Bakeries ask us for a machine that lifts nested baking pans off a stack and tips them out.
We build machinery with our own machine shop, and need a six-axis industrial robot arm to sell with our control cabinet.

1. Volume: 400 arms a year, at a works cost of at most 11,000 euros each. All new tooling together may cost 120,000 euros.
2. Load: 7 kg at the tool. The wrist must bear 16.2 N m about the forearm's roll axis and the bend axis, and 6.86 N m about the tool's axis.
3. Reach: the wrist centre gets at least 850 mm from the base's upright axis, and folds to within 220 mm of the shoulder pivot for pans close by.
4. Turning range: base ±200°, forearm roll ±180°, wrist bend ±100°, tool ±300°.
5. Speed: 250°/s at base, shoulder and elbow; 300, 400 and 600°/s at roll, bend and tool.
6. Repeatability: 0.05 mm at the tool.
7. Flour dust and splashing water: IP54. No cable or hose may run outside the arm.
8. Eight 24 V signal lines and two air lines must reach the forearm for the gripper.
9. It stands upright on our pedestals, which have four M12 threads on a 180 mm square. The base stays within 125 mm of the upright axis to each side and 200 mm behind it, connectors included, mating plugs not.
10. The tool face is ISO 9409-1-31.5-4-M5.
11. Mass: at most 75 kg.
12. The cabinet holds the servo drives and supplies 200 V AC. When power fails, every axis holds its place, and the arm knows its position on restart.
13. If base, shoulder or elbow overruns its range, stops built into the arm must catch it, even at full speed with full load.

# The design

**What the pans ask of the joints**

The hard case is the arm stretched out level. Links of 435 and 470 mm, with the forearm 50 mm above the elbow axis, put the wrist centre 908 mm from the shoulder axis J2. J2 stands 62 mm ahead of the base axis J1, so the reach is 970 mm. The surplus over 850 mm keeps the arm from working fully stretched, where it loses a direction of motion. Links of nearly equal length also let the wrist fold in close.

At the allowed wrist moment the payload alone asks 7 × 9.81 × 0.908 + 16.2 = 79 N m of J2. With the links I estimate 199 N m, still to be measured.

**Joints held on both sides, wiring through one**

An arm hung on one side of each joint is simpler. But its harness must then pass through the reducer that carries the load, or run outside, which the brief forbids. I hold J2 and J3 on both sides: the reducer on one, a hollow trunnion in a ball bearing on the other. The harness passes the trunnions, with bores of 90 and 42 mm. The support bearings have 0.8 mm of end float, so that only the reducers' crossed rollers locate the links endwise.

The J2 reducer's output stands 21 mm out of the arm's barrel, so the arm can't drop into a one-piece shoulder. Both cheeks are therefore castings of their own, bolted to the turntable. The cable-side cheek goes on last and centres itself on the trunnion.

**Getting 250°/s and 199 N m from one shoulder motor**

All six joints use strain wave reducers, for their low backlash. At J2 a 750 W motor lies in line inside the barrel: 2.39 N m × 120 × 0.8 = 229 N m. A ratio of 80:1 would give 153 N m, too little. In grease this reducer may turn at 4800 rpm, which at 120:1 is 240°/s, too slow. So J2 runs in oil, takes the motor's full 6000 rpm and gives 300°/s. The price is sealing, and three plugs for drain, level and filling. The motor's rated torque is given at 3000 rpm, which is 150°/s here. At 250°/s, 199 N m would ask 199 × 4.36 / 0.8 = 1085 W of it, so it can do that only briefly.

J1 must stay hollow for the harness. Its 750 W motor stands 69 mm behind the axis, inside the base. A 28:42 belt and an 80:1 reducer give 217 N m and up to 300°/s, of which I use 288.

**Motors moved away from elbow and wrist**

In line, the 400 W elbow motor and its reducer would take 166 mm, and the fork's gap is 128 mm. The motor lies lower in the upper arm instead, with a 24:30 belt and 80:1, for 96 N m. The payload takes 68.7 × 0.473 + 16.2 = 49 N m. Forearm and wrist, about 9.5 kg, add at most 44 N m even if all of it hung at the wrist centre. The elbow housing's own weight lies close to the axis and adds little.

Roll, bend and tool axes share one 100 W motor type. They give 24, 19 and 11 N m against 16.2, 16.2 and 6.86. A tool motor behind the flange would add its 100 mm to the nose, and at 7 kg the wrist moment is used up 236 mm from the bend axis. So the motors for bend and tool lie across the forearm. A belt and a pair of stock mitre gears carry the tool drive through the bend axis. The tool motor must then turn along whenever the wrist bends, which the controller handles.

**Stops past the range**

A fixed stop can't allow ±200°. A lug under the turntable drags a loose dog along a track in the base, and J1 stops at 180 + 82 − 20 = 242°. The drive's peak pushes with 395 N m / 0.084 m = 4.7 kN. Each buffer is a 10 × 10 × 1 steel tube, 103 mm long, which I expect to fold at about 9 kN. The loaded arm's estimated 223 J then takes 25 mm, or 52 mm with the drive still pushing. This needs a torque limit of 395 N m in J1's servo drive: the motor's own peak, 3 × 218 = 654 N m, would push with 7.8 kN and use up the tube. A folded tube is replaced.

J3 has such a tube at its stretched end. At the folded end a post with a hard polyurethane sleeve meets a steel block. J2 and the wrist bend land on rubber. Roll and tool have monitored limits only.

**Castings that fit the tooling budget**

The moving links and covers are sixteen kinds of A356 sand casting. Dies for so many would break the tooling limit, and 400 a year can't repay them. Sand asks for 2° of draft, about 2.5 mm of stock on milled faces, walls of 5.5 to 8 mm in the links, and openings to hold the cores. Those openings become the service openings, closed by cast covers about 4 mm thick. The base is grey iron: it doesn't move, so its weight costs no drive torque. Iron links would weigh 2.7 times as much, and every motor but the tool's would feel it.

The bearing carrier, input caps and trunnions are turned from C45. Motor plates, flat lids and brackets are laser-cut. Gaskets are die-cut, 1 mm thick and squeezed to 0.8 mm. Motors, reducers, belts, mitre gears, bearings and seals are bought.

**A harness that twists instead of bending**

Power and signal sockets sit on the base's rear panel. At J1 the wires run straight up the axis between two clips and twist by 240° over 216 mm, or 1110° a metre. The air lines bear less, so they twist over 490 mm. At the roll axis everything lies in an acetal tube of 16.5 mm bore. That is why the air lines are 4 mm. An M12 socket and two air unions end on top of the forearm. The harness parts at plugs behind an arm cover, so elbow and forearm can come off together.

**Building and servicing**

The base is built first, then turntable, drive cheek, arm with its J2 motor inside, cable cheek, elbow, forearm and wrist. Most covers go on last. Belts are tensioned by sliding the motor plates. The motors of J3 to J6 come out behind covers. The J1 motor comes out from below, so the arm must leave its pedestal. The J2 motor comes out only with the upper arm lifted off.

**Check against the brief**

1. Cost and tooling: not costed. Quotes must be set against the 11,000 and 120,000 euros before release. Sand castings, shared motors, stock belts and gears, and covers that fit either side serve them.
2. Load: the drives' torque is enough at all joints by calculation; J2 has 229 N m for an estimated 199. That counts up to 3000 rpm; for faster moves, the motors' torque at speed and their heating over a pan cycle are still to be worked out. The strength of the castings is to be tested.
3. Reach: met, 970 mm. Fold: met, 193 mm with J3 at 162°.
4. Range: met, with ±240°, ±200°, ±120° and ±360°.
5. Speed: met, with 288, 300, 270, 337, 450 and 720°/s. I aimed at 321°/s for J2, and the motor's top speed doesn't allow it. J3's motor could give 360°/s, but is capped for the stop in point 13.
6. Repeatability: to be tested.
7. IP54: to be tested. Nothing runs outside: met.
8. Gripper lines: met, with eight wires and two 4 mm hoses. Their life in twist has little margin and needs a test.
9. Pedestal and room: met, with four 14 mm holes on a 180 mm square, 107 mm to the side and 173 mm behind.
10. Tool face: met, with four M5 threads on a 31.5 mm circle.
11. Mass: met, 67 kg.
12. Supply: met. Every motor has a power-off brake, whose hold is to be tested. Three lithium cells keep the encoders' counts.
13. Overrun: J1, with its torque limit set, and the stretched end of J3 should pass, and want a drop test. J2: missed. Its rubbers take an estimated 42 and 32 J of 207 J, so the controller must brake first. Before release both ends need steel crush tubes like J1's instead, sized and drop-tested for the 207 J with the drive and the arm's weight still pushing. Their length may cost J2 some travel, for which the brief sets no figure. The tubes aren't in the model yet: it still has the rubbers at both ends of J2. The folded end of J3 would fail above about 85 per cent of the motor's full speed. The elbow's servo drive therefore caps its motor at 4500 rpm, which gives 360 × 4500 / 6000 = 270°/s, or 75 per cent. So that end should pass too, but a drop test at that speed must show that the post and its cheek hold. Hard overruns there call for an inspection.

design.py (build123d, millimetres) builds the pieces and their assembly, and ends with product, the parts list, where each made piece names the folder of its shop programs. Its other words: bodies: what moves as one, the first standing still; joins: how the copies of a body hold; joints: a tree, each at 0 in the pose drawn; stops: copies that meet at the end of a range; couples: gears, screws, belts and cables; followers: pushed along until they touch; order: each copy with the way it comes from, and how far; show: about six seconds of the product at work; stands: false if it is held, hung or bolted down; mounted: what a wall, door or bench holds; pushed: stays until it is moved on; yearly: how many are made in a year; spec: the ratings, loads, sizes and flows of such a product; drives: what moves each axis; tools: tool points with their payload; harnesses: wires and cables with their ends, holds and runs, cut to length. Part 1 of 5:

FILE: design.py
"""Six-axis industrial arm, 7 kg payload, with belt and strain wave drives and an inside harness.

Each link is drawn in its own frame: x forward, y along the bending axes, z up. Round pieces are drawn along z.
"""

import math
from dataclasses import dataclass
from functools import cache
from types import SimpleNamespace as Sizes

from build123d import *


def polar(radius, angle, centre=(0, 0)):
    return (centre[0] + radius * math.cos(math.radians(angle)), centre[1] + radius * math.sin(math.radians(angle)))


def bolt_circle(d, count, start=0, centre=(0, 0)):
    return [polar(d / 2, start + 360 * k / count, centre) for k in range(count)]


def both_sides(points):
    """Points, followed by their mirror images across the first coordinate's axis in reverse order."""
    return [*points, *[(u, -v, *rest) for u, v, *rest in points[::-1] if v]]


# ---------------------------------------------------------------- axes

SHOULDER_HEIGHT, SHOULDER_OFFSET, ARM_LENGTH, ELBOW_OFFSET, FOREARM_LENGTH, WRIST_LENGTH = 400, 62, 435, 50, 470, 85
POSE = {"J1": 0, "J2": -26, "J3": 122, "J4": -5, "J5": 27, "J6": 0}
LIMITS = {"J1": (-240, 240), "J2": (-110, 130), "J3": (0, 162), "J4": (-200, 200), "J5": (-120, 120), "J6": (-360, 360)}
J2_AT, J3_AT, J4_AT, J5_AT = (SHOULDER_OFFSET, SHOULDER_HEIGHT), (0, ARM_LENGTH), (0, ELBOW_OFFSET), (FOREARM_LENGTH, 0)

# ---------------------------------------------------------------- standards and fits

DRAFT, COVER_WALL, STOCK = 2, 4, 2.5
PLAY, LEAD = 0.05, 0.5  # taken off every pilot; lead-in chamfer
BREAK = 0.3  # the milled edges of the links that a hand meets are broken by this much, and are drawn square
# Each bearing is pressed at one ring only, and slides at the other.
TIGHT = 0.01  # interference of a bearing ring in or on steel; twice that in aluminium, half on journals up to 8
SLIP, FLOAT = 0.01, 0.8  # play of a sliding ring, twice that on a trunnion; end float of the support bearings of J2, J3 and J5
GASKET, SEAM = 1, 0.8  # a gasket's thickness, free and squeezed
NIP = 0.3  # a shaft ends this far inside its hub, so that the end screw clamps the hub
PITCH = {3: 0.5, 4: 0.7, 5: 0.8, 6: 1, 8: 1.25, 10: 1, 16: 1.5}
CLEAR = {3: 3.4, 4: 4.5, 5: 5.5, 6: 6.6, 8: 9}
HEADS = {"ISO4762": {3: (5.5, 3, 2.5), 4: (7, 4, 3), 5: (8.5, 5, 4), 6: (10, 6, 5), 8: (13, 8, 6), 10: (16, 10, 8)},  # across, high, key
         "ISO7380": {3: (5.7, 1.65, 2), 4: (7.6, 2.2, 2.5), 5: (9.5, 2.75, 3), 6: (10.5, 3.3, 4)}}
KEYS = {8: (2, 1.2, 1), 14: (5, 3, 2.3), 19: (6, 3.5, 2.8)}  # DIN 6885 by shaft: width, depth in the shaft, depth in the hub
MOTOR_KEYS = {**KEYS, 8: (3, 1.8, 1.4)}  # 40 mm servo motors are sold with the next size
CIRCLIPS = {8: Sizes(groove=7.6, wide=0.9, thick=0.8, d=10.6), 14: Sizes(groove=13.4, wide=1.1, thick=1, d=17.6)}  # DIN 471 by shaft
WASHERS = {3: (12, 1), 5: (20, 1.2), 6: (25, 1.5)}  # end washers: across, thick
BEARINGS = {"625": (5, 16, 5), "688": (8, 16, 5), "698": (8, 19, 6), "608": (8, 22, 7), "6902": (15, 28, 7),
            "6907": (35, 55, 10), "6810": (50, 65, 7), "6820": (100, 125, 13)}
SEALS = {"J1": (142, 152, 5), "J2": (105, 125, 4), "J3": (86, 100, 6), "J4": (85, 100, 7), "J5": (70, 78, 5), "J6": (45, 55, 4),
         "J3 input": (18, 28, 4), "Wrist input": (10, 16, 4)}
SEAL_GRIP = Sizes(case=0.3, lip=0.5)  # a free lip seal is this much wider than its seat, and narrower than its track
O_RINGS = {"J2 motor": (70, 1), "J2": (112, 2), "J2 output": (86, 1.5), "J3": (76, 1.5), "J5": (56, 1), "J6": (48, 1)}
DOWEL = Sizes(d=8, long=20, travel=1.5)  # travel: its room each way along a slot
BUMPER = Sizes(long=100, wide=20, thick=16, edge=3, down=13)
PAD = Sizes(long=80, down=20, sunk=10, ridge=8)  # J2's rear buffer, of the bumper's section; down and ridge count down the turntable's ramp
WEDGE = Sizes(long=50, section=[(0, 14), (20, 14), (20, 20), (7.8, 40), (0, 40)])  # its slope lies along the nose just past J5's limit
ORIGIN = Sizes(notch=7, deep=5, pin=3, plug=4, J1=92.5, J2=(73, 150), J4=(53, 47), tick=(30, 2, 0.5))  # gauge notches and pin holes at which the axes are zeroed
EARTH = Sizes(washer=0.5, nut=3.2, ring=0.8)  # heights on an M4 earth screw
CLIP = Sizes(wide=12, band=1.5, tab=2, reach=7, bores=(13, 11))

# ---------------------------------------------------------------- drives

MOTOR_750 = Sizes(torque=2.39, side=80, flange=8, body=106, long=128, cap=50, pilot=70, pcd=90, screw=6, count=4, shaft=19, shoulder=5, out=30, end_screw=6, plug=(13.8, 9.6, 9))
MOTOR_400 = Sizes(torque=1.27, side=60, flange=6, body=100, long=120, cap=48, pilot=50, pcd=70, screw=5, count=4, shaft=14, shoulder=5, out=25, end_screw=5, plug=(13.8, 9.6, 9))
MOTOR_100 = Sizes(torque=0.318, side=40, flange=4, body=85, long=100, cap=36, pilot=30, pcd=46, screw=4, count=2, shaft=8, shoulder=6, out=20, end_screw=3, plug=(9.9, 6.9, 6))
ENCODER_PLUG, SOCKET_LONG = (8, 5, 4.5), 14
PLUGS = {MOTOR_750.plug: "Mini-Fit 2x3", MOTOR_100.plug: "Micro-Fit 2x3", ENCODER_PLUG: "DF11 2x3"}

# Hat-type reducers: the case is thick from its seat, and the output face lies long above that seat.
J1_GEAR = Sizes(d=142, thick=22, long=38, pcd=132, count=12, screw=5, out_d=112, out_holes=bolt_circle(100, 12, 15), out_screw=5, out_deep=12, wave=81,
                shaft=45, bore=36, housing=10, tail=26, tail_holes=bolt_circle(40.5, 6), ring=None)
J2_GEAR = Sizes(**{**vars(J1_GEAR), "shaft": 32, "bore": MOTOR_750.shaft, "housing": 0, "tail": 3, "tail_holes": [], "ring": O_RINGS["J2"]})
J4_GEAR = Sizes(d=90, thick=17, long=28, pcd=83, count=8, screw=3, out_d=70, out_holes=bolt_circle(62, 12, 15), out_screw=3, out_deep=10, wave=51,
                shaft=30, bore=21, housing=8, tail=20, tail_holes=bolt_circle(25.5, 4, 45), ring=None)
# Cup-type reducers: the flange is thick above its seat, and the output face lies long below it.
J3_GEAR = Sizes(d=107, thick=10, long=36, body=86, pcd=96, count=8, screw=5, out_d=68, out_holes=bolt_circle(42, 8), out_screw=8, out_deep=14, hub=16, centre=22,
                wave=62, wave_top=4.5, dish=(37, 1), bore=14, ring=O_RINGS["J3"], spigot=None)
# The wrist's short units have no flange: size 20 is 70 x 29.7 and size 17 is 62 x 26.5. Their screws run the length of the case, from a step round its spigot.
J5_GEAR = Sizes(d=70, thick=6, long=23.7, spigot=58, pcd=64, count=12, screw=3, out_d=47, out_holes=bolt_circle(34, 8, 22.5), out_screw=6, out_deep=9, hub=12, centre=16,
                wave=51, wave_top=1.5, dish=(25, -2.5), bore=8, ring=O_RINGS["J5"])
J6_GEAR = Sizes(d=62, thick=6, long=20.5, spigot=49.5, pcd=56, count=10, screw=3, out_d=40, out_holes=bolt_circle(27, 8, 22.5), out_screw=3, out_deep=None,
                hub=9, centre=16, wave=43, wave_top=2, dish=None, bore=8, ring=O_RINGS["J6"], turn=18)  # its output is screwed from inside the cup
CUP_FLOOR, CAP_SPIGOT, CASE_STEP = 0.5, 2.5, 5

TOOTH = {5: Sizes(under=0.57, deep=2.16, root=1.56, tip=0.5, flare=7, back=1.7), 3: Sizes(under=0.38, deep=1.28, root=0.91, tip=0.3, flare=7, back=1.2)}  # HTD 5M and 3M grooves


def pulley_d(pitch, teeth):
    return round(pitch * teeth / math.pi - 2 * TOOTH[pitch].under, 2)


def belt_drive(pitch, small, large, long, wide):
    """A stock belt on two pulleys, with the distance between their centres."""
    free, step = long - pitch * (small + large) / 2, pitch * (large - small) / math.pi
    return Sizes(pitch=pitch, small=small, large=large, long=long, wide=wide, span=round((free + math.sqrt(free ** 2 - 2 * step ** 2)) / 4, 1))


BELTS = {"J1": belt_drive(5, 28, 42, 315, 15), "J3": belt_drive(5, 24, 30, 460, 9), "J4": belt_drive(3, 24, 48, 192, 6),
         "J5": belt_drive(3, 48, 48, 501, 6), "J6": belt_drive(3, 24, 24, 300, 6)}  # the J6 motor's encoder stands between the strands of the J5 belt
MITRE = Sizes(module=1, teeth=20, spiral=35, lead=105, face=5, backlash=0.06, bore=6, hub=16, mounting=21, pin=2, pin_at=17, shoulder=25, shim=0.5, end=60 - NIP)  # the backlash is that of the pair

# ---------------------------------------------------------------- base

FOOT = Sizes(side=208, high=17, corner=8, pitch=180, hole=14, pad=(-26, 26), pad_high=32,
             flute=27, dowels=both_sides([(95, 72)]))
DRUM = Sizes(foot_d=202, top_d=193, high=200, wall=10)
TAIL = Sizes(plan=[(12, 96), (-24, 102, 50), (-118, 74, 16), (-154.7, 44, 5)], high=162, hump=[(-50, 69), (-118, 66, 8), (-134, 42, 6)], hump_high=182, wall=9, plug=(-94, -55), plug_seat=180.4)
DECK = Sizes(under=176, top=186, motor=139, plate=6, belt=157.5, relief=177, relief_d=18)
J1_MOTOR_AT = (-BELTS["J1"].span, 0)
J1_PLATE_HOLES = both_sides([(-91, 50), (-47, 50)])
GUARD = Sizes(plan=[(52, 58, 10), (20, 78, 30), (-30, 74, 30), (-56, 59, 6), (-56, 41.5, 4), (-26, 41.5, 4)], thick=2, hole=33)  # keeps the harness off the J1 belt
BOTTOM = Sizes(plan=[(98, 52, 8), (52, 98, 8), (-52, 98, 8), (-80, 80, 8), (-116, 71, 14), (-150, 42, 5)], deep=7.5, thick=4,
               screws=both_sides([(86, 45), (45, 86), (-30, 92), (-128, 51.5)]))
PANEL = Sizes(x=-150, half=38, low=22, high=154, thick=4, rim=10.5, screws=[(y, z) for y in (-33, 33) for z in (28, 88, 148)],
              power=(0, 120), signal=(-9, 73), user=(-14, 42), air=[(21, 61), (16, 41)], earth=(21, 82))
# MIL-DTL-5015 box receptacles: shell 28 with insert 28-21 for the motors, shell 20 for the encoders
SOCKETS = {"power": Sizes(at=PANEL.power, flange=50.8, pitch=39.7, d=44.5, mouth=38, rear=41, cups=5, out=18, back=10),
           "signal": Sizes(at=PANEL.signal, flange=38.1, pitch=29.4, d=31.8, mouth=26, rear=29, cups=4.5, out=18, back=10)}
HATCH = Sizes(y=100, centre=(-8, 92), half=(45, 64), rim=11, thick=4, screws=[(x, z) for x in (-39.5, 39.5) for z in (-58, 0, 58)])
BOARD = Sizes(wide=62, long=98, thick=1.6, lift=6, holes=[(x, y) for x in (-26, 26) for y in (-44, 44)], cells=(30, 12, -6), peg=(23.25, -6))
BRACKET = Sizes(z=70, screws=[(68, 0), (80, 0)], face=7.5, end=86, sides=(-22, 10), drop=38, thick=2, clip=(-12.5, 40),
                earths={"supply": (28, 2), "panel bond": (43, 2), "shoulder bond": (36, -14)})
# A lug under the turntable runs in a ring groove of the base, and drags a dog along an open track until that meets a buffer, 2 degrees past each limit of J1.
# The turntable and its cheeks cover the groove all round, and keep the dog in it. Each buffer is a steel crush tube in a T-slot, into which the dog follows it:
# it bears the drive's 4.7 kN, folds at about 9 kN, takes the 223 J of the loaded arm at full speed in 25 of its 103 mm, and is then replaced.
J1_STOP = Sizes(r=84, wide=13, neck=8, ring=7, floor=183, slot_high=12, play=0.8, dog=12, dog_high=17, dog_foot=11, travel=82, buffer=70, tube=10, wall=1, corner=1.5, plate=20)
LUG = Sizes(wide=11, foot=18, nose=8, sunk=13, under_head=8, screws=[polar(J1_STOP.r, angle) for angle in (-15, 15)])  # foot and nose in degrees each way

# ---------------------------------------------------------------- shoulder

TABLE = Sizes(bottom=DRUM.high + 1, d=192, half=80, parting=243, front=93, top=296, top_front=84, shelf=64, shelf_angle=30.5, shelf_long=26, rear_top=-20, ramp=(-68, 259), ramp_angle=24.5,
              well=256, well_half=66, floor=234, room=116, window=(-14, 14, 234.5, 252.5), tube_screws=bolt_circle(54, 3, 90))
SHELF = (TABLE.shelf, TABLE.top)  # from here the bumper's seat falls along the arm's front, as that lies just past J2's limit
MAST = Sizes(face=-8.5, end=19, sides=(32, 42), arm=(6, 42, 246, 260), screws=[(3, 37), (13, 37)], clip=(13.5, 253))  # holds the harness on the J1 axis
LID = Sizes(half=64, brow=(44, 60, -44, 44), top=307, screws=[(x, y) for x in (-53, 53) for y in (-53, 53)],
            edge=3)  # stays under the arm's back, as that lies on the turntable's ridge
FLARE = [(TABLE.d, TABLE.bottom), (256, 290), (420, 400), (420, 500)]  # diameter and height of the cone in which the shoulder widens
CHEEK = Sizes(seam=100, face=124, rim=[(*J2_AT, 76), (4, 312, 50), (0, 254, 40), (36, 292, 44)], flat=[(*J2_AT, 52), (10, 322, 27), (10, 303, 20), (38, 312, 23)],
              screws=[polar(69, 20, J2_AT), polar(69, 140, J2_AT), (-39, 312), (-12, 224), (73, 290)],
              bolts=[(42, 217), (-42, 217), (48, 281), (-18, 281)], bolt_seat=87, dowels=[(-26, 250), (30, 250)], bearing=97.5, floor=91, clip=(40, 302), clip_lean=20, earth=(-6, 314))
J2_STACK = Sizes(motor=54, case=62, trunnion=71, trunnion_holes=bolt_circle(130, 8, 22.5), counterbore=4.4)
OIL = Sizes(plug=10, long=8, collar=14, high=4, ports={"drain": (0, -36), "level": (26, -19), "fill and vent": (0, 36)}, ways=bolt_circle(72, 6, 30))  # from the J2 axis
INDEX = Sizes(wide=6, angle=28, thick=0.5)
LIFT = Sizes(angle=161, along=(55, 85), screw=8, deep=15)  # threads for the lifting bracket in the back of each cheek

# ---------------------------------------------------------------- upper arm

BARREL = Sizes(d=152, crown=2, half=79, room=138, throat=116)  # barrel and drive cheek keep their full height over the size 32 reducer
ARM_WALL = 8
WAIST = [(15, -73, 70, 63, 20), (75, -77, 60, 62, 20), (140, -80, 47, 61, 20), (210, -83, 40, 60, 20), (275, -78, 38, 60, 20)]  # z, rear, front, half width, corner
HATCHWAY = Sizes(y=-45, low=82, high=206, window=(-56, 20, 92, 196), screws=[(33, 118), (28, 196), (-65, 118), (-65, 196)], seat=-52)
FORK = Sizes(gap=64, floor=72, seam=86, face=108, r=63, flat_r=44, length=152, flat_length=138, lean=7, crown=3, sag=10, crotch=322,
             recess=52, screw_r=58.5, belt=88.5, plate=6, trunnion_holes=bolt_circle(79, 6), origin=polar(39.5, -90))
SCOOP = Sizes(fold=164, sweep=[(124, 60), (152, 118), (152, 330)], low=175)  # diameters along the forearm, as it rolls with J3 hard on its stop


def along_fork(x, z):
    """From the leaning axis of the fork's cheeks, with J3 as its origin, to the arm's frame."""
    return polar(math.hypot(x, z), math.degrees(math.atan2(z, x)) - FORK.lean, J3_AT)


FORK_LOW = along_fork(0, -FORK.length)
FORK_SCREWS = [polar(FORK.screw_r, 20), polar(FORK.screw_r, 160), *[polar(FORK.screw_r, a, (0, -FORK.length)) for a in (180, 270, 0)]]
J3_MOTOR_AT = along_fork(0, -BELTS["J3"].span)
J3_MOTOR_TURN = SCOOP.fold - 90  # one side of the motor lies along the scoop
J3_PLATE_HOLES = [(x, z) for x in (-41, 41) for z in (28, 46)]  # from the motor's axis
ARM_CLIPS = Sizes(y=-12, screws=[(-34, 112), (-34, 176)], cheek=along_fork(14, -88))
# A hardened post, pressed into the drive cheek and kept by its collar and an end screw, carries a hard sleeve. Just past the folded end of J3's range that meets a steel block, let into the elbow.
# 2 degrees past the stretched end it meets a crush tube like those of J1, which takes the 39 J of the loaded forearm at 270 degrees a second in 6 of its 20 free mm.
J3_STOP = Sizes(r=69, d=14, collar=18, end=53, boss=28, buffer=22, buffer_long=10, fold=-43, stretch=130)
J3_POST = polar(J3_STOP.r, -133, J3_AT)
BLOCK = Sizes(seat=53.5, ends=(23, 62.5), half=10, high=20, screw=8, screws=[(32.5, 0), (50, 0)], under_head=11)
STRETCH = Sizes(seat=52.5, face=-5, long=28, held=8, boss=26, top=61)  # along the post's way

# ---------------------------------------------------------------- elbow

ELBOW = Sizes(d=116, half=62.5, rear=-52, front=122, wall=5.5, cover_high=22, cover_screws=[(y, z) for y in (-39, 39) for z in (-20, 85)],
              web=29, bulkhead=67, seat=75, motor=38, plate=4, belt=52.3, plate_holes=[(-32.5, 14), (-32, 66), (32, 66)], clip_x=-30, clip=(-37, 40), plug=(106, -24), plug_seat=104.5)
ELBOW_ROWS = [(ELBOW.rear, 50, -32, 97, 20), (0, 56, -29, 103, 26), (55, 60, -11, 107, 28), (90, 60, -8, 107, 30), (ELBOW.front, 60, -7, 107, 32)]  # x, half width, bottom, top, corner
J4_MOTOR_AT = (0, ELBOW_OFFSET - BELTS["J4"].span)

# ---------------------------------------------------------------- forearm and wrist

FOREARM = Sizes(start=ELBOW.front + 1.5, joint=208, seam=50, face=62, panel_face=69, crown=2.5, gap=39.5, crotch=388, wall=6.5, cover_wall=3.6, seat=54.5,
                rim=[(*J5_AT, 48), (345, 2, 52), (60, 0, 47), (345, -2, 52)], panel=[(FOREARM_LENGTH + 2, 0, 32), (285, 0, 35)],
                screws=both_sides([(215, 45), (345, 48), (FOREARM_LENGTH, 42.5), (FOREARM_LENGTH + 42.5, 0)]),
                motor=40, plate=4, plate_holes=both_sides([(-12, 31), (12, 31)]), gear=44, cap=53.5, belt=54.3,
                lid=(34, 51), lid_thick=4, lid_screws=both_sides([(-20, 45), (20, 45)]), ports=52, socket=(252, 16), air=[(322, 4), (322, 22)], clip_y=8, clip=(232, -13))
CARRIER = Sizes(d=59, flange=72, lip=51, bearing=42, screws=bolt_circle(65, 4, 45), jacks=bolt_circle(65, 2, 90), origin=polar(32.5, 180))
J5_MOUNT = Sizes(d=83, screws=bolt_circle(77, 8, 22.5), scallop=13)  # the J5 input cap carries its reducer, and clears the cover's bosses
NAMEPLATE = Sizes(centre=(392, 0), long=58, high=27, thick=0.5, rivet=2, rivets=both_sides([(-25.5, 10), (25.5, 10)]))
COLLAR = Sizes(nose=100, d=80, sleeve=14, web=111, room=72, screws=both_sides([(130, 43), (201, 44.5)]), bolts=both_sides([(-25.5, 34), (25.5, 34)]),
               tube_screws=bolt_circle(34, 3, 90))
FORK_JOINT = Sizes(seat=FOREARM.joint + 11, stock=2, floor=18, band=(23, 45), washer=12, washer_thick=1.6, dowel=6, dowel_long=16, dowel_at=(0, -44.5))
J5_MOTOR_AT, J6_MOTOR_AT = (FOREARM_LENGTH - BELTS["J5"].span, 0), (FOREARM_LENGTH - BELTS["J6"].span, 0)
WRIST = Sizes(d=86, half=37.5, neck_d=70, face=45, nose_d=76, ring_end=71.5, cap_end=75.5, cap_pilot=73.5, web=15.3, room=45, sleeve=31, sleeve_d=58, sleeve_holes=bolt_circle(52, 4, 45),
              cap=40, gear=50, ring_seat=67, cap_holes=bolt_circle(68, 6))
TOOL = Sizes(d=40, recess=20, recess_deep=6, pcd=31.5, thread=5, thread_deep=8, dowel=5, dowel_deep=7)  # ISO 9409-1-31.5-4-M5

# ---------------------------------------------------------------- pins of the battery board

ENCODER_NETS = {j: ("+5V", "GND", f"{j}_A", f"{j}_B", "VBAT", "SCREEN") for j in POSE}
CONTROLLER_PINS = ["+5V_IN", "GND", "BATMON", "GND", *[f"{j}_{line}" for j in POSE for line in "AB"], "SCREEN"]
ENCODER_HEADERS = {"J2": list(POSE)[1:], "J3": list(POSE)[:1]}  # the axes on each header

# ---------------------------------------------------------------- sketches and features

ADD, CUT, KEEP = Mode.ADD, Mode.SUBTRACT, Mode.INTERSECT
AXES = {"X": Vector(1, 0, 0), "Y": Vector(0, 1, 0), "Z": Vector(0, 0, 1)}


def level(axis, at):
    """The sketch plane across an axis. Its coordinates are (y, z), (x, z) or (x, y)."""
    return {"X": Plane.YZ.offset(at), "Y": Plane.XZ.offset(-at), "Z": Plane.XY.offset(at)}[axis]


def sign(way):
    return -1 if way[0] == "-" else 1


def seat(way, at, centre=(0, 0), turn=0):
    """A place on a face that looks along way, with z out of that face."""
    plane = level(way[1], at)
    return Plane(plane.from_local_coords(centre), plane.x_dir, AXES[way[1]] * sign(way)).location * Rot(0, 0, turn)


def disc(d, centre=(0, 0)):
    return Face(Wire.make_circle(d / 2, Plane((*centre, 0))))


def hull(circles, grow=0):
    """The taut outline round circles (u, v, radius), which are listed anticlockwise."""
    rounds = [(Vector(u, v), r + grow) for u, v, r in circles]
    pairs = list(zip(rounds, rounds[1:] + rounds[:1]))
    leave = [math.atan2((b - a).Y, (b - a).X) - math.acos((r - s) / (b - a).length) for (a, r), (b, s) in pairs]
    edges = []
    for k, ((a, r), (b, s)) in enumerate(pairs):
        sweep = (leave[k] - leave[k - 1]) % math.tau
        rays = [Vector(math.cos(t), math.sin(t)) for t in (leave[k] - sweep, leave[k] - sweep / 2, leave[k])]
        edges += [Edge.make_three_point_arc(*(a + ray * r for ray in rays)), Edge.make_line(a + rays[2] * r, b + rays[2] * s)]
    return Face(Wire(edges))


def outline(corners):
    """A polygon through corners (u, v) or (u, v, radius)."""
    points, runs = [Vector(*c[:2]) for c in corners], []
    for k, (corner, p) in enumerate(zip(corners, points)):
        if len(corner) < 3:
            runs.append([p])
            continue
        back, on = (points[k - 1] - p).normalized(), (points[(k + 1) % len(points)] - p).normalized()
        half, r = math.acos(back.dot(on)) / 2, corner[2]
        runs.append([p + back * (r / math.tan(half)), p + (back + on).normalized() * (r / math.sin(half) - r), p + on * (r / math.tan(half))])
    edges = []
    for run, following in zip(runs, runs[1:] + runs[:1]):
        edges += [Edge.make_three_point_arc(*run)] if len(run) == 3 else []
        edges.append(Edge.make_line(run[-1], following[0]))
    return Face(Wire(edges))


def oblong(u0, u1, v0, v1, r=0, grow=0):
    corners = [(u0 - grow, v0 - grow), (u1 + grow, v0 - grow), (u1 + grow, v1 + grow), (u0 - grow, v1 + grow)]
    return outline([(*c, r + grow) if r else c for c in corners])


def slot(a, b, width):
    return hull([(*a, width / 2), (*b, width / 2)])


def sector(r, wide, start, end, round_ends=(False, False)):
    """A band along an arc of radius r, from one angle to another."""
    side = lambda radius: Edge.make_three_point_arc(*(polar(radius, a) for a in (start, (start + end) / 2, end)))
    edges = [side(r - wide / 2), side(r + wide / 2)]
    for angle, way, rounded in zip((start, end), (-90, 90), round_ends):
        inner, tip, outer = polar(r - wide / 2, angle), polar(wide / 2, angle + way, polar(r, angle)), polar(r + wide / 2, angle)
        edges.append(Edge.make_three_point_arc(inner, tip, outer) if rounded else Edge.make_line(inner, outer))
    return Face(Wire(edges))


def prism(sketch, axis, a, b, mode=ADD):
    """Extrudes a sketch from a to b along an axis."""
    extrude(level(axis, min(a, b)) * sketch, abs(b - a), dir=AXES[axis], mode=mode, clean=False)


def lofted(axis, sections, mode=ADD, ruled=False):
    """Lofts through sections (place on the axis, sketch)."""
    add(Solid.make_loft([(level(axis, at) * sketch).outer_wire() for at, sketch in sections], ruled), mode=mode, clean=False)


def boss(axis, centres, d, root, top, mode=ADD, draft=DRAFT):
    """Round cast bosses, d across at the top and wider toward the root."""
    high = abs(top - root)
    cone = Solid.make_cone(d / 2 + high * math.tan(math.radians(draft)), d / 2, high)
    for centre in centres:
        add(seat(("+" if top > root else "-") + axis, root, centre) * cone, mode=mode, clean=False)


def chamfered(profile):
    """The points (radius, z) of a turned profile whose corners are (diameter, z) or (diameter, z, chamfer)."""
    corners, points = [Vector(c[0] / 2, c[1]) for c in profile], []
    for k, (corner, p) in enumerate(zip(profile, corners)):
        beside = (corners[k - 1], corners[(k + 1) % len(corners)])
        points += [p + (q - p).normalized() * corner[2] for q in beside] if len(corner) > 2 else [p]
    return [(p.X, p.Y) for p in points]


def turned(profile, mode=ADD):
    revolve(Plane.XZ * outline(chamfered(profile)), Axis.Z, mode=mode)


def lean(high):
    return abs(high) * math.tan(math.radians(DRAFT))


def tapered(axis, sketch, root, top, mode=ADD):
    """A drafted prism; sketch(grow) is its outline, at size at the root."""
    lofted(axis, [(root, sketch(0)), (top, sketch(-lean(top - root)))], mode)


def parted(sketch, half, mode=ADD):
    """A prism along y with draft to both sides of the parting, y = 0."""
    lofted("Y", [(y, sketch(-0.6 * lean(y))) for y in (-half, 0, half)], mode, ruled=True)


def tube(bore, d, low, high):
    return [(bore, low), (d, low), (d, high), (bore, high)]


def spun(profile):
    return Solid.revolve(Plane.XZ * outline(chamfered(profile)), 360, Axis.Z)


@dataclass
class Pocket:
    """A milled floor that looks along way, cut from deep above it. A face that is cast with stock on it says so; a fit has finished walls and a lead-in."""
    name: str
    way: str
    floor: float
    sketch: Face
    deep: float = 6
    stock: bool = False
    fit: bool = False

    def tools(self):
        at = lambda high: level(self.way[1], self.floor + sign(self.way) * high)
        room = Solid.extrude(at(0) * self.sketch, AXES[self.way[1]] * sign(self.way) * self.deep)
        if not self.fit:
            return [room]
        wall = self.sketch.outer_wire()
        return [room + Solid.make_loft([at(self.deep - LEAD) * wall, at(self.deep) * wall.offset_2d(LEAD)], True)]


@dataclass
class TeeSlot:
    """The wide part of a T-slot on a circle of radius r. Its arc runs from the angle at which the cutter enters."""
    name: str
    way: str
    floor: float
    high: float
    r: float
    wide: float
    arc: tuple

    def tools(self):
        return Pocket(self.name, self.way, self.floor, sector(self.r, self.wide, *sorted(self.arc), (True, True)), self.high).tools()


@dataclass
class Bore:
    """Round seats or counterbores from top down to floor. A fit is H7, and has a lead-in."""
    name: str
    way: str
    d: float
    top: float
    floor: float
    centres: tuple = ((0, 0),)
    fit: bool = False

    def tools(self):
        deep = abs(self.top - self.floor)
        mouth = [(self.d, -LEAD), (self.d + 2 * LEAD, 0)] if self.fit else [(self.d, 0)]
        return [seat(self.way, self.top, c) * spun([(0, -deep), (self.d, -deep), *mouth, (0, 0)]) for c in self.centres]


@dataclass
class Spigot:
    """A pilot with a lead-in, left standing on a face that is milled out to the diameter clear."""
    name: str
    way: str
    d: float
    top: float
    floor: float
    clear: float

    def tools(self):
        deep = abs(self.top - self.floor)
        return [seat(self.way, self.top) * spun([(self.d, -deep), (self.clear, -deep), (self.clear, 6), (0, 6), (0, 0), (self.d, 0, LEAD)])]


@dataclass
class Holes:
    """Drilled, tapped or reamed holes, good to deep under top."""
    name: str
    way: str
    d: float
    top: float
    deep: float
    centres: list
    kind: str = "drill"

    @property
    def drill(self):
        """The drill's diameter, and how deep it goes at full size."""
        if self.kind == "tap":
            return round(self.d - PITCH[self.d] + 0.01, 1), self.deep + 2 * PITCH[self.d]
        return (self.d - (0.2 if self.d < 13 else 0.5), self.deep + 1) if self.kind == "ream" else (self.d, self.deep)

    def tools(self):
        d, deep = self.drill
        step = [(d, -deep), (d, -self.deep)] if d < self.d else []
        hole = spun([(0, -deep - 0.3 * d), *step, (self.d, -self.deep), (self.d, 0), (0, 0)])
        return [seat(self.way, self.top, c) * hole for c in self.centres]


def tapped(*sizes):
    return Holes(*sizes, kind="tap")


def faced(name, way, floor, *bounds):
    return Pocket(name, way, floor, oblong(*bounds, grow=40), stock=True)


def origin_notch(way, face, root, angle, centre=(0, 0)):
    """One of two notches that face each other across a joint, and take a gauge when it stands at zero."""
    return Pocket("origin notch", way, face - sign(way) * ORIGIN.deep, slot(*(polar(root + k * ORIGIN.notch, angle, centre) for k in (0.5, 1.5)), ORIGIN.notch), ORIGIN.deep)


def machine(cuts):
    for cut in cuts:
        add(cut.tools(), mode=CUT, clean=False)


@dataclass
class Casting:
    """The outside of a casting, and the cores that hollow it."""
    skin: Part
    cores: tuple = ()


def machined(casting, cuts):
    with BuildPart() as piece:
        add(casting.skin)
        for core in casting.cores:
            add(core, mode=CUT, clean=False)
        machine(cuts)
    return piece.part


def slanted(frame, cuts):
    add([frame * tool for cut in cuts for tool in cut.tools()], mode=CUT, clean=False)


def blend(body, radius):
    """Adds a body, with a fillet where it meets what is there."""
    add(body)
    fillet(edges(Select.NEW), radius)


def crowned(sketch, half):
    """A body along y that is fullest at the parting, and rounded there; sketch(t) is its section, from 0 in the middle to 1 at the ends."""
    return Solid.make_loft([(level("Y", half * k / 7) * sketch(abs(k) / 7)).outer_wire() for k in range(-7, 8)])


def around(centre, points):
    return [(centre[0] + u, centre[1] + v) for u, v in points]


def case_holes(gear, centre=(0, 0), start=0):
    return bolt_circle(gear.pcd, gear.count, start, centre)


# ---------------------------------------------------------------- base

FOOT_HOLES = [(x * FOOT.pitch / 2, y * FOOT.pitch / 2) for x in (-1, 1) for y in (-1, 1)]


def tail_plan(plan, inset=0):
    return outline(both_sides([(x + inset, y - inset, *r) for x, y, *r in plan]))


def hatch_outline(grow=0):
    (x, z), (wide, high) = HATCH.centre, HATCH.half
    return oblong(x - wide - grow, x + wide + grow, z - high - grow, z + high + grow, 5 if grow >= 0 else 6.5)


def panel_outline(grow=0):
    return oblong(-PANEL.half - grow, PANEL.half + grow, PANEL.low - grow, PANEL.high + grow, 5 if grow >= 0 else 6.5)


@cache
def base_casting():
    half, (x, z), (wide, high) = FOOT.side / 2, HATCH.centre, HATCH.half
    with BuildPart() as room:
        turned([(0, 0), (DRUM.foot_d - 2 * DRUM.wall, 0), (DRUM.top_d - 2 * DRUM.wall - 2, DECK.under, 16), (0, DECK.under)])
        tapered("Z", lambda g: tail_plan(TAIL.plan, TAIL.wall + 1 - 0.7 * g), 0, TAIL.high - TAIL.wall)
        tapered("Z", lambda g: tail_plan(TAIL.hump, TAIL.wall + 2 - g), DECK.motor, DECK.under - 0.5)
        boss("Z", [J1_MOTOR_AT], DECK.relief_d, DECK.under - 1, DECK.relief, draft=45)  # running room for the end screw of the J1 motor
        boss("Z", J1_PLATE_HOLES, 20, DECK.top, DECK.motor + DECK.plate - STOCK, CUT)
        boss("Z", BOTTOM.screws[3:5], 16, TAIL.high, -1, CUT, 1.5)
        tapered("Z", lambda g: oblong(56, 100, -12, 12, 8, g), DECK.top, BRACKET.z - STOCK, CUT)  # rib for the harness bracket
        for sides in ((-70, -25), (25, 70)):
            tapered("Z", lambda g: oblong(PANEL.x - 20, PANEL.x + 15.5, *sides, 7, g), TAIL.high, -1, CUT)  # ribs that keep the panel's threads blind
    with BuildPart() as tail:
        for plan, low, top, inset, edge in ((TAIL.plan, 0, TAIL.high, 3.1, 4), (TAIL.hump, TAIL.high - 8, TAIL.hump_high, 1, 2.5)):
            lofted("Z", [(low, tail_plan(plan)), (top, tail_plan(plan, inset))])
            fillet(edges().group_by(Axis.Z)[-1], edge)
        boss("Z", FOOT_HOLES[:2], FOOT.flute, TAIL.high + 1, FOOT.high - 2, CUT, 1.1)  # room for the rear bolts' washers
    with BuildPart() as base:
        tapered("Z", lambda g: oblong(-half, half, -half, half, FOOT.corner, g), 0, FOOT.high)
        blend(Rot(0, 0, 180) * spun([(0, 1), (DRUM.foot_d, 1), (DRUM.top_d, DRUM.high), (0, DRUM.high)]), 2)
        add(tail.part)
        tapered("Z", lambda g: oblong(*FOOT.pad, 0.8 - half, 0, 4, g), 12, FOOT.pad_high)
        lofted("Z", [(h, oblong(x - wide - 5, x + wide + 5, 40, half + 2, 6, -inset)) for h, inset in ((0, 0), (z + high + 4, 3.2))])  # battery hatch
    return Casting(base.part, [room.part])


DOG_REACH = J1_STOP.travel + J1_STOP.dog
SLOT_REACH = DOG_REACH + J1_STOP.buffer - 2.75  # the tube's end lies in the slot's round end
LUG_FLOOR = TABLE.bottom + LUG.sunk
BASE_CUTS = [
    faced("mounting face", "-Z", 0, PANEL.x, FOOT.side / 2, -FOOT.side / 2, FOOT.side / 2),
    Pocket("recess for the bottom plate", "-Z", BOTTOM.deep, outline(both_sides(BOTTOM.plan)), BOTTOM.deep),
    Bore("motor plate pads", "-Z", 23, DECK.motor - 1, DECK.motor + DECK.plate, J1_PLATE_HOLES),
    Pocket("bracket pad", "-Z", BRACKET.z, oblong(44, BRACKET.end + 1, -20, 20, 9), 4),
    tapped("bottom plate", "-Z", 4, BOTTOM.deep, 7.5, BOTTOM.screws),
    tapped("motor plate", "-Z", 6, DECK.motor + DECK.plate, 13, J1_PLATE_HOLES),
    tapped("bracket", "-Z", 4, BRACKET.z, 10, BRACKET.screws),
    Holes("M12 floor bolts", "-Z", FOOT.hole, 0, FOOT.high + 1, FOOT_HOLES),
    Holes("dowels in the bed", "-Z", DOWEL.d, 0, DOWEL.long / 2, FOOT.dowels, "ream"),
    faced("top", "+Z", DRUM.high, -100, 100, -100, 100),
    Bore("J1 reducer seat", "+Z", J1_GEAR.d, DRUM.high, DECK.top, fit=True),
    Bore("deck opening", "+Z", J1_GEAR.out_d + 2, DECK.top, DECK.under - 2),
    Pocket("track of the stop dog", "+Z", J1_STOP.floor, sector(J1_STOP.r, J1_STOP.wide + 0.15, 180 - DOG_REACH, 180 + DOG_REACH, (True, True)), DRUM.high - J1_STOP.floor),
    Pocket("groove for the stop lug", "+Z", DRUM.high - J1_STOP.ring, (disc(2 * J1_STOP.r + J1_STOP.neck + 0.2) - disc(2 * J1_STOP.r - J1_STOP.neck - 0.2)).face(), J1_STOP.ring),
    *[cut for k in (-1, 1) for arc in [(180 + k * (DOG_REACH - 2), 180 + k * SLOT_REACH)] for cut in (
        Pocket("neck of a buffer's slot", "+Z", J1_STOP.floor, sector(J1_STOP.r, J1_STOP.neck, *sorted(arc), (True, True)), DRUM.high - J1_STOP.floor),
        TeeSlot("slot of a buffer", "+Z", J1_STOP.floor, J1_STOP.slot_high, J1_STOP.r, J1_STOP.wide, arc))],
    origin_notch("+Z", DRUM.high, ORIGIN.J1, 180),
    Bore("index screw seat", "+Z", 15, TAIL.hump_high + 1, TAIL.plug_seat, [TAIL.plug]),
    tapped("J1 reducer", "+Z", J1_GEAR.screw, DECK.top, 12, case_holes(J1_GEAR)),
    tapped("index screw", "+Z", 8, TAIL.plug_seat, 10, [TAIL.plug]),
    Pocket("panel face", "-X", PANEL.x, oblong(-80, 80, -30, 200)),
    Pocket("panel window", "-X", PANEL.x + 16, panel_outline(-PANEL.rim), 16),
    tapped("panel", "-X", 4, PANEL.x, 6.5, PANEL.screws),
    Pocket("hatch face", "+Y", HATCH.y, oblong(-90, 80, FOOT.high + 1, 190), 7),
    Pocket("hatch window", "+Y", 70, hatch_outline(-HATCH.rim), HATCH.y - 70),
    tapped("battery lid", "+Y", 4, HATCH.y, 9.5, around(HATCH.centre, HATCH.screws)),
]


def make_base():
    return machined(base_casting(), BASE_CUTS)


# ---------------------------------------------------------------- shoulder


def flare(mode):
    turned([(0, TABLE.bottom), *FLARE, (0, FLARE[-1][1])], mode)


@cache
def turntable_casting():
    low, top, (wide, high) = TABLE.bottom, TABLE.top + 5, FLARE[1]
    widest = TABLE.d + (wide - TABLE.d) * (TABLE.parting - low) / (high - low)
    side = outline([(-100, low - 5), (TABLE.front, low - 5), (TABLE.front + 2, TABLE.parting), (*polar(TABLE.shelf_long, -TABLE.shelf_angle, SHELF), 3), SHELF,
                    (TABLE.rear_top, TABLE.top, 20), TABLE.ramp, polar(40, 180 + TABLE.ramp_angle, TABLE.ramp)])
    with BuildPart() as table:
        turned([(0, low), (TABLE.d, low), (widest, TABLE.parting), (widest - 3, top), (0, top)])
        prism(outline([(2, low - 1), (150, low - 1), (150, top), (2, top), (0, TABLE.parting)]), "Y", -150, 150, KEEP)
        turned([(0, low), (TABLE.d, low), (TABLE.d + 3, TABLE.parting), (TABLE.d, top), (0, top)])
        prism(side, "Y", -TABLE.half, TABLE.half, KEEP)
        tapered("Z", lambda g: oblong(-150, TABLE.well_half, -TABLE.well_half, TABLE.well_half, 12, g - 1.5), top, TABLE.well + STOCK, CUT)
        boss("Z", [(0, 0)], TABLE.room - 7, top, TABLE.parting + 0.5, CUT)
        boss("Z", [(0, 0)], J1_GEAR.d - 3, low, J1_OUT - 9 - STOCK, CUT)
        boss("Z", [(0, 0)], J1_GEAR.out_d - 6, low, J1_OUT - STOCK, CUT)
    return Casting(table.part)


J1_OUT = DECK.top + J1_GEAR.long
# The drive cheek sits on one dowel in a reamed hole, and is clocked by the other in a close slot that points at the first, so that their distance may scatter.
# The cable cheek centres itself on the J2 trunnion before it is bolted; one dowel in a slot only keeps it from turning.
CHEEK_DOWELS = {"+Y": CHEEK.dowels, "-Y": CHEEK.dowels[1:]}
TURNTABLE_CUTS = [
    faced("skirt", "-Z", TABLE.bottom, -100, 100, -80, 80),
    Bore("seal seat", "-Z", SEALS["J1"][1], TABLE.bottom, TABLE.bottom + 6, fit=True),
    Bore("room for the reducer's screws", "-Z", J1_GEAR.d + 3, TABLE.bottom + 6, J1_OUT - 9),
    Bore("J1 output seat", "-Z", J1_GEAR.out_d, J1_OUT - 9, J1_OUT, fit=True),
    Pocket("seat of the stop lug", "-Z", LUG_FLOOR, sector(J1_STOP.r, LUG.wide + 0.4, -LUG.foot, LUG.foot, (True, True)), LUG.sunk),
    tapped("stop lug", "-Z", 4, LUG_FLOOR, 10, LUG.screws),
    origin_notch("-Z", TABLE.bottom, ORIGIN.J1, 180),
    Pocket("lid seat", "+Z", TABLE.well, oblong(-120, TABLE.well_half, -TABLE.well_half, TABLE.well_half, 12), TABLE.top - TABLE.well + 1),
    Bore("harness room", "+Z", TABLE.room, TABLE.well, TABLE.floor),
    Bore("cable tube seat", "+Z", 44, TABLE.floor, J1_OUT - 1, fit=True),
    Holes("J1 output", "+Z", CLEAR[J1_GEAR.out_screw], TABLE.floor, 11, J1_GEAR.out_holes),
    tapped("cable tube", "+Z", 3, TABLE.floor, 7, TABLE.tube_screws),
    tapped("clip bracket", "+Z", 4, TABLE.floor, 12, MAST.screws),
    tapped("lid", "+Z", 4, TABLE.well, 9, LID.screws),
    *[cut for way in ("+Y", "-Y") for y in [sign(way) * TABLE.half] for cut in (
        faced("cheek face", way, y, -60, 90, TABLE.bottom, TABLE.top),
        tapped("cheek, below", way, 8, y, 15, CHEEK.bolts[:2]), tapped("cheek, above", way, 8, y, 17, CHEEK.bolts[2:]),
        Holes("cheek dowels", way, DOWEL.d, y, DOWEL.long / 2, CHEEK_DOWELS[way], "ream"))],
    Pocket("harness window", "-Y", -52, oblong(*TABLE.window, 8), TABLE.half - 52),
]
# The ramp lies along the arm's back just past J2's rear limit. The arm squeezes the stop pad into a step of the ramp, and then lies on the ridge in front of it
RAMP_FRAME = Rot(0, -TABLE.ramp_angle, 0)
RAMP_TOP = Vector(TABLE.ramp[0], 0, TABLE.ramp[1]).rotate(Axis.Y, TABLE.ramp_angle)
PAD_SEAT = RAMP_TOP.Z - PAD.sunk
RAMP_CUTS = [Pocket("seat of the stop pad", "+Z", PAD_SEAT, oblong(RAMP_TOP.X - 50, RAMP_TOP.X - PAD.ridge, -TABLE.half - 10, TABLE.half + 10, 12), PAD.sunk + 1)]


def make_turntable():
    with BuildPart() as table:
        add(machined(turntable_casting(), TURNTABLE_CUTS))
        slanted(RAMP_FRAME, RAMP_CUTS)
    return table.part


def screwed_cover(way, rim, seat_at, top, screw, centres, bounds, wider=0):
    """A cover's machining: its rim is faced, and its screws sit in counterbores."""
    back = ("-" if sign(way) > 0 else "+") + way[1]
    return [faced("rim", back, rim, *bounds), Bore("screw seats", way, 2 * screw + 2 + wider, top + sign(way), seat_at, centres),
            Holes("screws", back, CLEAR[screw], rim, abs(seat_at - rim) + 1, centres)]


@cache
def turntable_lid_casting():
    rim, half = TABLE.well + SEAM, LID.half
    hood = lambda k: [(rim, oblong(-half, half, -half, half, 12, -k)), (rim + LID.edge - 0.5 * k, oblong(-half, half, -half, half, 12, -0.3 - k)), (LID.top - 1.2 * k, oblong(*LID.brow, 7, -0.8 * k))]
    with BuildPart() as room:
        lofted("Z", hood(COVER_WALL + 0.5), ruled=True)
        boss("Z", LID.screws, 26, LID.top, rim - 1, CUT)
    with BuildPart() as lid:
        lofted("Z", hood(0), ruled=True)
    return Casting(lid.part, [room.part])


TURNTABLE_LID_CUTS = screwed_cover("+Z", TABLE.well + SEAM, TABLE.well + 5, LID.top, 4, LID.screws, (-LID.half, LID.half, -LID.half, LID.half))
TURNTABLE_LID_CUTS[1:2] = [Pocket("screw seat", "+Z", TABLE.well + 5, oblong(*sorted((x, 1.3 * x)), *sorted((y, 1.3 * y)), 0.1, 6.4), LID.top - TABLE.well) for x, y in LID.screws]


def make_turntable_lid():
    return machined(turntable_lid_casting(), TURNTABLE_LID_CUTS)


@cache
def cheek_casting(side):
    apron = lambda k: outline([(-54 + k, 190), (TABLE.front - k, 190), (TABLE.front - k, TABLE.parting), (TABLE.top_front - k, TABLE.top + 4), (-44 + k, 312)])
    with BuildPart() as cheek:
        lofted("Y", [(side * TABLE.half, apron(0)), (side * (CHEEK.seam - 1), apron(8))])
        flare(KEEP)
        tapered("Y", lambda g: hull(CHEEK.rim, g), side * TABLE.half, side * CHEEK.seam)
        tapered("Y", lambda g: oblong(-100, 200, TABLE.bottom, 500, 0, g), side * (TABLE.half - 2), side * CHEEK.face, KEEP)
        tapered("Y", lambda g: hull([(42, 300, 20), (-4, 316, 22), (0, 256, 18)], g), side * (CHEEK.seam + 1), side * (CHEEK.floor + 1.5), CUT)
    return Casting(cheek.part)


def dowel_slot(dowel, toward, wide):
    angle = math.degrees(math.atan2(toward[1] - dowel[1], toward[0] - dowel[0]))
    return slot(*(polar(k * DOWEL.travel, angle, dowel) for k in (-1, 1)), wide)


def cheek_cuts(side):
    out, inward = ("+Y", "-Y")[::side]
    inner, seam, bounds = side * TABLE.half, side * CHEEK.seam, (-55, 140, TABLE.bottom, 480)
    (rear, front), sunk = CHEEK.dowels, DOWEL.long / 2 + 1
    drive = [Bore("room for the reducer's case", inward, J2_GEAR.d + 2, inner, inner + 10, [J2_AT]),
             Bore("J2 output seat", inward, J2_GEAR.out_d, inner + 10, J2_OUT, [J2_AT], True),
             Holes("dowel", inward, DOWEL.d, inner, sunk, [rear], "ream"),
             Pocket("dowel slot", inward, inner + sunk, dowel_slot(front, rear, DOWEL.d + 3 * SLIP), sunk, fit=True)]
    cable = [Bore("bearing and seal seat", inward, BEARINGS["6820"][1] - 2 * TIGHT, inner, -CHEEK.bearing, [J2_AT], True),
             Bore("bearing shoulder", inward, 119, 1 - CHEEK.bearing, seam - 0.5, [J2_AT]),
             Pocket("dowel slot", inward, inner - sunk, dowel_slot(front, J2_AT, DOWEL.d + 2 * PLAY), sunk),
             origin_notch(inward, inner, *ORIGIN.J2, J2_AT)]
    drive_outside = [Pocket("hub face", out, J2_OUT + 10, disc(170, J2_AT), 3),
                     Holes("J2 output", out, CLEAR[J2_GEAR.out_screw], J2_OUT + 10, 11, around(J2_AT, J2_GEAR.out_holes)),
                     tapped("oil drain, level and fill plugs", out, OIL.plug, J2_OUT + 10, 12.5, OIL_PORTS)]
    cable_outside = [Pocket("harness window", out, inner + 1, oblong(*TABLE.window[:3], 272, 10), 22),
                     Pocket("clip pad", out, -CHEEK.floor, slot((20, 309), CHEEK.clip, 22), 3), Pocket("earth pad", out, -CHEEK.floor, slot(CHEEK.earth, (-4, 300), 14), 3),
                     tapped("clip and earth screw", out, 4, -CHEEK.floor, 7.5, [CHEEK.clip, CHEEK.earth])]
    hub = disc(J2_GEAR.out_d + 11, J2_AT)
    return [faced("inner face", inward, inner, *bounds), *(drive if side > 0 else cable),
            Pocket("cover face", out, seam, (oblong(*bounds, grow=30) - hub).face() if side > 0 else oblong(*bounds, grow=40), 13 if side > 0 else 6, True),
            Bore("bolt seats", out, 15, seam, side * CHEEK.bolt_seat, CHEEK.bolts),
            Holes("bolts", inward, CLEAR[8], inner, 8, CHEEK.bolts),
            tapped("cover", out, 4, seam, 7, CHEEK.screws), *(drive_outside if side > 0 else cable_outside)]


J2_OUT, OIL_PORTS = J2_STACK.case + J2_GEAR.long, around(J2_AT, OIL.ports.values())
DRIVE_CHEEK_CUTS, CABLE_CHEEK_CUTS = cheek_cuts(1), cheek_cuts(-1)
LIFT_FRAME = Pos(SHOULDER_OFFSET, 0, SHOULDER_HEIGHT) * Rot(0, -LIFT.angle, 0)


def lifting_holes(side):
    return tapped("lifting bracket", "+X", LIFT.screw, CHEEK.rim[0][2] + LEAD, LIFT.deep, [(side * (TABLE.half + CHEEK.seam) / 2, along) for along in LIFT.along])


@cache
def drive_cheek_casting():
    with BuildPart() as cheek:
        add(cheek_casting(1).skin)
        boss("Y", [J2_AT], J2_GEAR.out_d + 14, CHEEK.seam - 1, J2_OUT + 10 + STOCK)  # hub over the reducer's output
    return Casting(cheek.part)


def make_drive_cheek():
    with BuildPart() as cheek:
        add(machined(drive_cheek_casting(), DRIVE_CHEEK_CUTS))
        slanted(LIFT_FRAME, [lifting_holes(1)])
    return cheek.part


def make_cable_cheek():
    with BuildPart() as cheek:
        add(machined(cheek_casting(-1), CABLE_CHEEK_CUTS))
        slanted(LIFT_FRAME, [lifting_holes(-1)])
    return cheek.part


def pillow(rim, flat, seam, face, inset=0, mode=ADD):
    """A cover's body: it leaves its rim nearly square, and rolls over into its flat face."""
    steps = [(0, 0), (0.3, 0.08), (0.65, 0.36), (0.9, 0.75), (1, 1)]
    between = lambda t: [tuple(p + (q - p) * t for p, q in zip(a, b)) for a, b in zip(rim, flat)]
    high = face - seam - math.copysign(inset, face)
    lofted("Y", [(seam + high * h, hull(between(t), -inset * (1.1 - 0.6 * t))) for h, t in steps], mode)


@cache
def shoulder_cover_casting(side):
    rim, seam, face = [(x, z, r - lean(CHEEK.seam - TABLE.half)) for x, z, r in CHEEK.rim], side * (CHEEK.seam + SEAM), side * CHEEK.face
    with BuildPart() as room:
        pillow(rim, CHEEK.flat, seam, face, COVER_WALL)
        boss("Y", CHEEK.screws, 13, face, seam - side, CUT)
    with BuildPart() as cover:
        pillow(rim, CHEEK.flat, seam, face)
    return Casting(cover.part, [room.part])

def shoulder_cover_cuts(side):
    return screwed_cover("+Y" if side > 0 else "-Y", side * (CHEEK.seam + SEAM), side * (CHEEK.seam + 6.5), side * CHEEK.face, 4, CHEEK.screws, (-50, 140, 210, 480))


def make_shoulder_cover(side):
    return machined(shoulder_cover_casting(side), shoulder_cover_cuts(side))


def make_drive_cheek_cover():
    return make_shoulder_cover(1)


def make_cable_cheek_cover():
    return make_shoulder_cover(-1)


# ---------------------------------------------------------------- upper arm


def waist(inset=0, mode=ADD):
    """The waist is deepest at the parting, y = 0."""
    def section(rear, front, half, r):
        rear, front, half, r, fall = rear + inset, front - inset, half - inset, r - inset, 0.7 * lean(half)
        return outline(both_sides([(front, 0), (front - fall, half, r), (rear + fall, half, r), (rear, 0)]))
    lofted("Z", [(z, section(*row)) for z, *row in WAIST], mode)


def fork_block(inset=0):
    x, z = FORK_LOW
    return crowned(lambda t: hull([(*J3_AT, FORK.r), (x, z - FORK.sag * (1 - t * t), FORK.r)], FORK.crown * (1 - t) - inset), FORK.seam)


def fork_gap(grow=0, mode=ADD):
    """The room for the elbow between the cheeks, and the scoop into which the forearm folds."""
    folded = Pos(0, 0, ARM_LENGTH) * Rot(0, SCOOP.fold - 90, 0) * seat("+X", 0, J4_AT, 90)
    sweep = [(d + 2 * grow, x) for d, x in SCOOP.sweep]
    with BuildPart() as gap:
        add(folded * spun([(0, sweep[0][1]), *sweep, (0, sweep[-1][1])]))
        parted(lambda g: oblong(-100, 64, SCOOP.low - 2 * grow, 400, 0, g), 90, KEEP)
        parted(lambda g: oblong(-100, 84, FORK.crotch - grow, ARM_LENGTH + 84, 6, g), FORK.gap + grow)
    add(gap.part, mode=mode, clean=False)


def fork_recess(grow=0):
    return hull([(*J3_AT, FORK.recess), (*FORK_LOW, FORK.recess)], grow)


def drive_recess():
    """The drive cheek keeps its full thickness round the stop post."""
    x, z = J3_POST
    recess = (fork_recess() - slot((x, z), (x - 30, z + 4), J3_STOP.boss)).face()
    return recess.fillet_2d(8.5, [v for v in recess.vertices() if v.X < x - 8 and abs(v.Y - z) < J3_STOP.boss])


def by_motor(x, z):
    """From the J3 motor's axis and sides to the arm's frame."""
    return polar(math.hypot(x, z), math.degrees(math.atan2(z, x)) - J3_MOTOR_TURN, J3_MOTOR_AT)


def motor_window(grow=0):
    half = MOTOR_400.side / 2 + 3 + grow
    corners = [(-half, half, 8), (-half, -half, 9), (-20, -half - 9, 8), (20, -half - 9, 8), (half, -half, 9), (half, half, 8)]
    return outline([(*by_motor(x, z), r) for x, z, r in corners])


def upper_arm_skin():
    with BuildPart() as skin:
        waist()
        blend(fork_block(), 14)
        blend(crowned(lambda t: Rot(0, 0, -90) * disc(BARREL.d + 2 * BARREL.crown * (1 - t)), BARREL.half), 12)
    return skin.part


def upper_arm_core():
    """The room inside the arm and between its cheeks, with the openings through which it is held."""
    with BuildPart() as core:
        add(fork_block(ARM_WALL))
        prism(oblong(-120, 100, 150, FORK.crotch), "Y", -FORK.gap + 1, FORK.gap - 1, KEEP)
        waist(ARM_WALL)
        fork_gap(6, CUT)
        prism(oblong(-120, 100, HATCHWAY.low - 6, HATCHWAY.high + 6), "Y", -80, HATCHWAY.y + 9, CUT)  # ledge for the waist cover
        prism(disc(BARREL.d), "Y", 40, 80, CUT)  # ring for the reducer's screws
        for x, z in ARM_CLIPS.screws:
            prism(oblong(-100, x + 8, z - 8, z + 8, 4), "Y", ARM_CLIPS.y - 1.5, ARM_CLIPS.y + 10, CUT)
        add(seat("+Y", 0, turn=-90) * spun([(0, -100), (BARREL.throat - 2, -100), (BARREL.throat, -60), (BARREL.room, -60, 4), (BARREL.room, 40, 4), (BARREL.throat, 40),
                                           (BARREL.throat, J2_STACK.motor + STOCK), (BARREL.room - 1, J2_STACK.motor + STOCK), (BARREL.room - 4, 100), (0, 100)]))
        tapered("Y", lambda g: oblong(*HATCHWAY.window, 12, g), -30, -80)
        for side in (1, -1):
            tapered("Y", lambda g: motor_window(g - STOCK), side * 56, side * (FORK.floor + 4))
            tapered("Y", lambda g: fork_recess(g - 1.5), side * (FORK.floor + STOCK), side * 104)
        prism(disc(J3_STOP.boss + 22, (J3_POST[0] - 9, J3_POST[1] + 1)), "Y", FORK.floor, FORK.seam, CUT)
    return core.part


@cache
def upper_arm_casting():
    with BuildPart() as gap:
        fork_gap()
    return Casting(upper_arm_skin(), [gap.part, upper_arm_core()])


J3_PLATE_SCREWS = [along_fork(x, z - BELTS["J3"].span) for x, z in J3_PLATE_HOLES]
BARREL_CUTS = [
    *[faced("barrel end", way, sign(way) * BARREL.half, -80, 80, -80, 80) for way in ("+Y", "-Y")],
    Bore("J2 reducer seat", "+Y", J2_GEAR.d, BARREL.half, J2_STACK.motor, fit=True),
    tapped("J2 reducer", "+Y", J2_GEAR.screw, J2_STACK.motor, 18, case_holes(J2_GEAR)),
    Bore("J2 trunnion seat", "-Y", J2_GEAR.d, -BARREL.half, -J2_STACK.trunnion, fit=True),
    tapped("J2 trunnion", "-Y", 4, -J2_STACK.trunnion, 10, J2_STACK.trunnion_holes),
    origin_notch("-Y", -BARREL.half, *ORIGIN.J2),
    Pocket("waist cover seat", "-Y", HATCHWAY.y, oblong(-110, 90, HATCHWAY.low, HATCHWAY.high), 20),
    tapped("waist cover", "-Y", 4, HATCHWAY.y, 11, HATCHWAY.screws),
    *[Pocket("clip pad", "-Y", ARM_CLIPS.y, oblong(x - 10, x + 20, z - 16, z + 16, 8), 3) for x, z in ARM_CLIPS.screws],
    tapped("clips", "-Y", 4, ARM_CLIPS.y, 12, ARM_CLIPS.screws),
]
FORK_CUTS = [
    *[cut for way in ("+Y", "-Y") for side in [sign(way)] for cut in (
        faced("cover face", way, side * FORK.seam, -85, 65, 220, 500),
        Pocket("cheek floor", way, side * FORK.floor, drive_recess() if side > 0 else fork_recess(), FORK.seam - FORK.floor),
        Pocket("motor window", way, side * (FORK.gap - 4), motor_window(), FORK.seam - FORK.gap + 4),
        tapped("cover", way, 4, side * FORK.seam, 8, [along_fork(*c) for c in FORK_SCREWS]))],
    Bore("room for the J3 reducer's flange", "+Y", J3_GEAR.d + 0.6, FORK.seam, FORK.floor, [J3_AT]),
    Bore("J3 reducer seat", "+Y", J3_GEAR.body, FORK.floor, FORK.gap - 1, [J3_AT], True),
    tapped("J3 reducer", "+Y", J3_GEAR.screw, FORK.floor, 10, case_holes(J3_GEAR, J3_AT, -FORK.lean)),
    tapped("J3 motor plate", "+Y", 5, FORK.floor, 12, J3_PLATE_SCREWS),
    Holes("J3 stop post", "+Y", J3_STOP.d, FORK.seam, FORK.seam - FORK.gap + 1, [J3_POST], "ream"),
    Bore("J3 trunnion seat", "-Y", 68, -FORK.floor, 1 - FORK.gap, [J3_AT], True),
    tapped("J3 trunnion and clip", "-Y", 4, -FORK.floor, 10, [*around(J3_AT, FORK.trunnion_holes), ARM_CLIPS.cheek]),
    Holes("origin pin", "-Y", ORIGIN.pin, -FORK.floor, 9, around(J3_AT, [FORK.origin]), "ream"),
]
UPPER_ARM_CUTS = BARREL_CUTS + FORK_CUTS


def make_upper_arm():
    return machined(upper_arm_casting(), UPPER_ARM_CUTS)


@cache
def waist_cover_casting():
    rim = HATCHWAY.y - SEAM
    length = lambda k: tapered("Y", lambda g: oblong(-120, 100, HATCHWAY.low + k, HATCHWAY.high - k, 0, g), rim, -70, KEEP)
    with BuildPart() as room:
        waist(COVER_WALL)
        length(1 + COVER_WALL)
        for x, z in HATCHWAY.screws:
            tapered("Y", lambda g: slot((x, z), (2 * x, z), 17.5 + 2 * g), -70, rim + 1, CUT)  # each boss joins the rim, so that the gasket rings its screw
    with BuildPart() as cover:
        waist()
        length(1)
    return Casting(cover.part, [room.part])


WAIST_COVER_CUTS = screwed_cover("-Y", HATCHWAY.y - SEAM, HATCHWAY.seat, -WAIST[0][3], 4, HATCHWAY.screws, (-85, 60, HATCHWAY.low, HATCHWAY.high))


def make_waist_cover():
    return machined(waist_cover_casting(), WAIST_COVER_CUTS)


@cache
def arm_cover_casting():
    shape = [(0, 0, FORK.r), (0, -FORK.length, FORK.r)], [(0, 0, FORK.flat_r), (0, -FORK.flat_length, FORK.flat_r)], FORK.seam + SEAM, FORK.face
    with BuildPart() as room:
        pillow(*shape, COVER_WALL)
        boss("Y", FORK_SCREWS, 14, FORK.face, FORK.seam, CUT)
    with BuildPart() as cover:
        pillow(*shape)
    return Casting(cover.part, [room.part])


ARM_COVER_CUTS = screwed_cover("+Y", FORK.seam + SEAM, FORK.seam + 5.5, FORK.face, 4, FORK_SCREWS, (-FORK.r, FORK.r, -FORK.length - FORK.r, FORK.r))


def make_arm_cover():
    return machined(arm_cover_casting(), ARM_COVER_CUTS)


# ---------------------------------------------------------------- elbow


def elbow_section(half, bottom, top, r, inset=0):
    """The elbow is highest at the parting, y = 0."""
    half, bottom, top, r, fall = half - inset, bottom + inset, top - inset, max(r - inset, 8), lean(half)
    return outline([(0, bottom), (half, bottom + fall, r), (half, top - fall, r), (0, top), (-half, top - fall, r), (-half, bottom + fall, r)])


J3_OUT, J4_OUT = FORK.floor - J3_GEAR.long, ELBOW.seat + J4_GEAR.long
STRETCH_FOOT = STRETCH.face - STRETCH.long


def by_stretch_stop(along, across=0):
    """From the crush tube's frame to the elbow's."""
    return polar(along, J3_STOP.stretch + 90, polar(J3_STOP.r + across, J3_STOP.stretch))


def crush_tube_seat():
    """A slot, relieved in its corners, that opens into free room for the folds."""
    half, mouth = J1_STOP.tube / 2 + 0.1, STRETCH_FOOT + STRETCH.held
    box = lambda start, end, across, *r: outline([(*by_stretch_stop(*c), *r) for c in both_sides([(start, across), (end, across)])])
    relief = slot(*(by_stretch_stop(STRETCH_FOOT + 2.2, k * half) for k in (-1, 1)), 4.4)
    return (box(STRETCH_FOOT + 1, mouth + 1, half) + relief + box(mouth, mouth + 10, STRETCH.boss / 2 + 2, 3)).face()


def elbow_skin():
    with BuildPart() as skin:
        lofted("X", [(x, elbow_section(*row)) for x, *row in ELBOW_ROWS])
        blend(seat("+Y", 0, turn=180) * spun([(0, -ELBOW.half), (ELBOW.d - 3, -ELBOW.half), (ELBOW.d, 0), (ELBOW.d - 3, ELBOW.half), (0, ELBOW.half)]), 2.5)
        split(bisect_by=level("X", ELBOW.rear))
        boss("Y", [by_stretch_stop(STRETCH_FOOT)], STRETCH.boss, 42, STRETCH.top)
        boss("Y", [(0, 0)], J3_GEAR.body - 6, ELBOW.half + 1, J3_OUT + 4, CUT)
    return skin.part
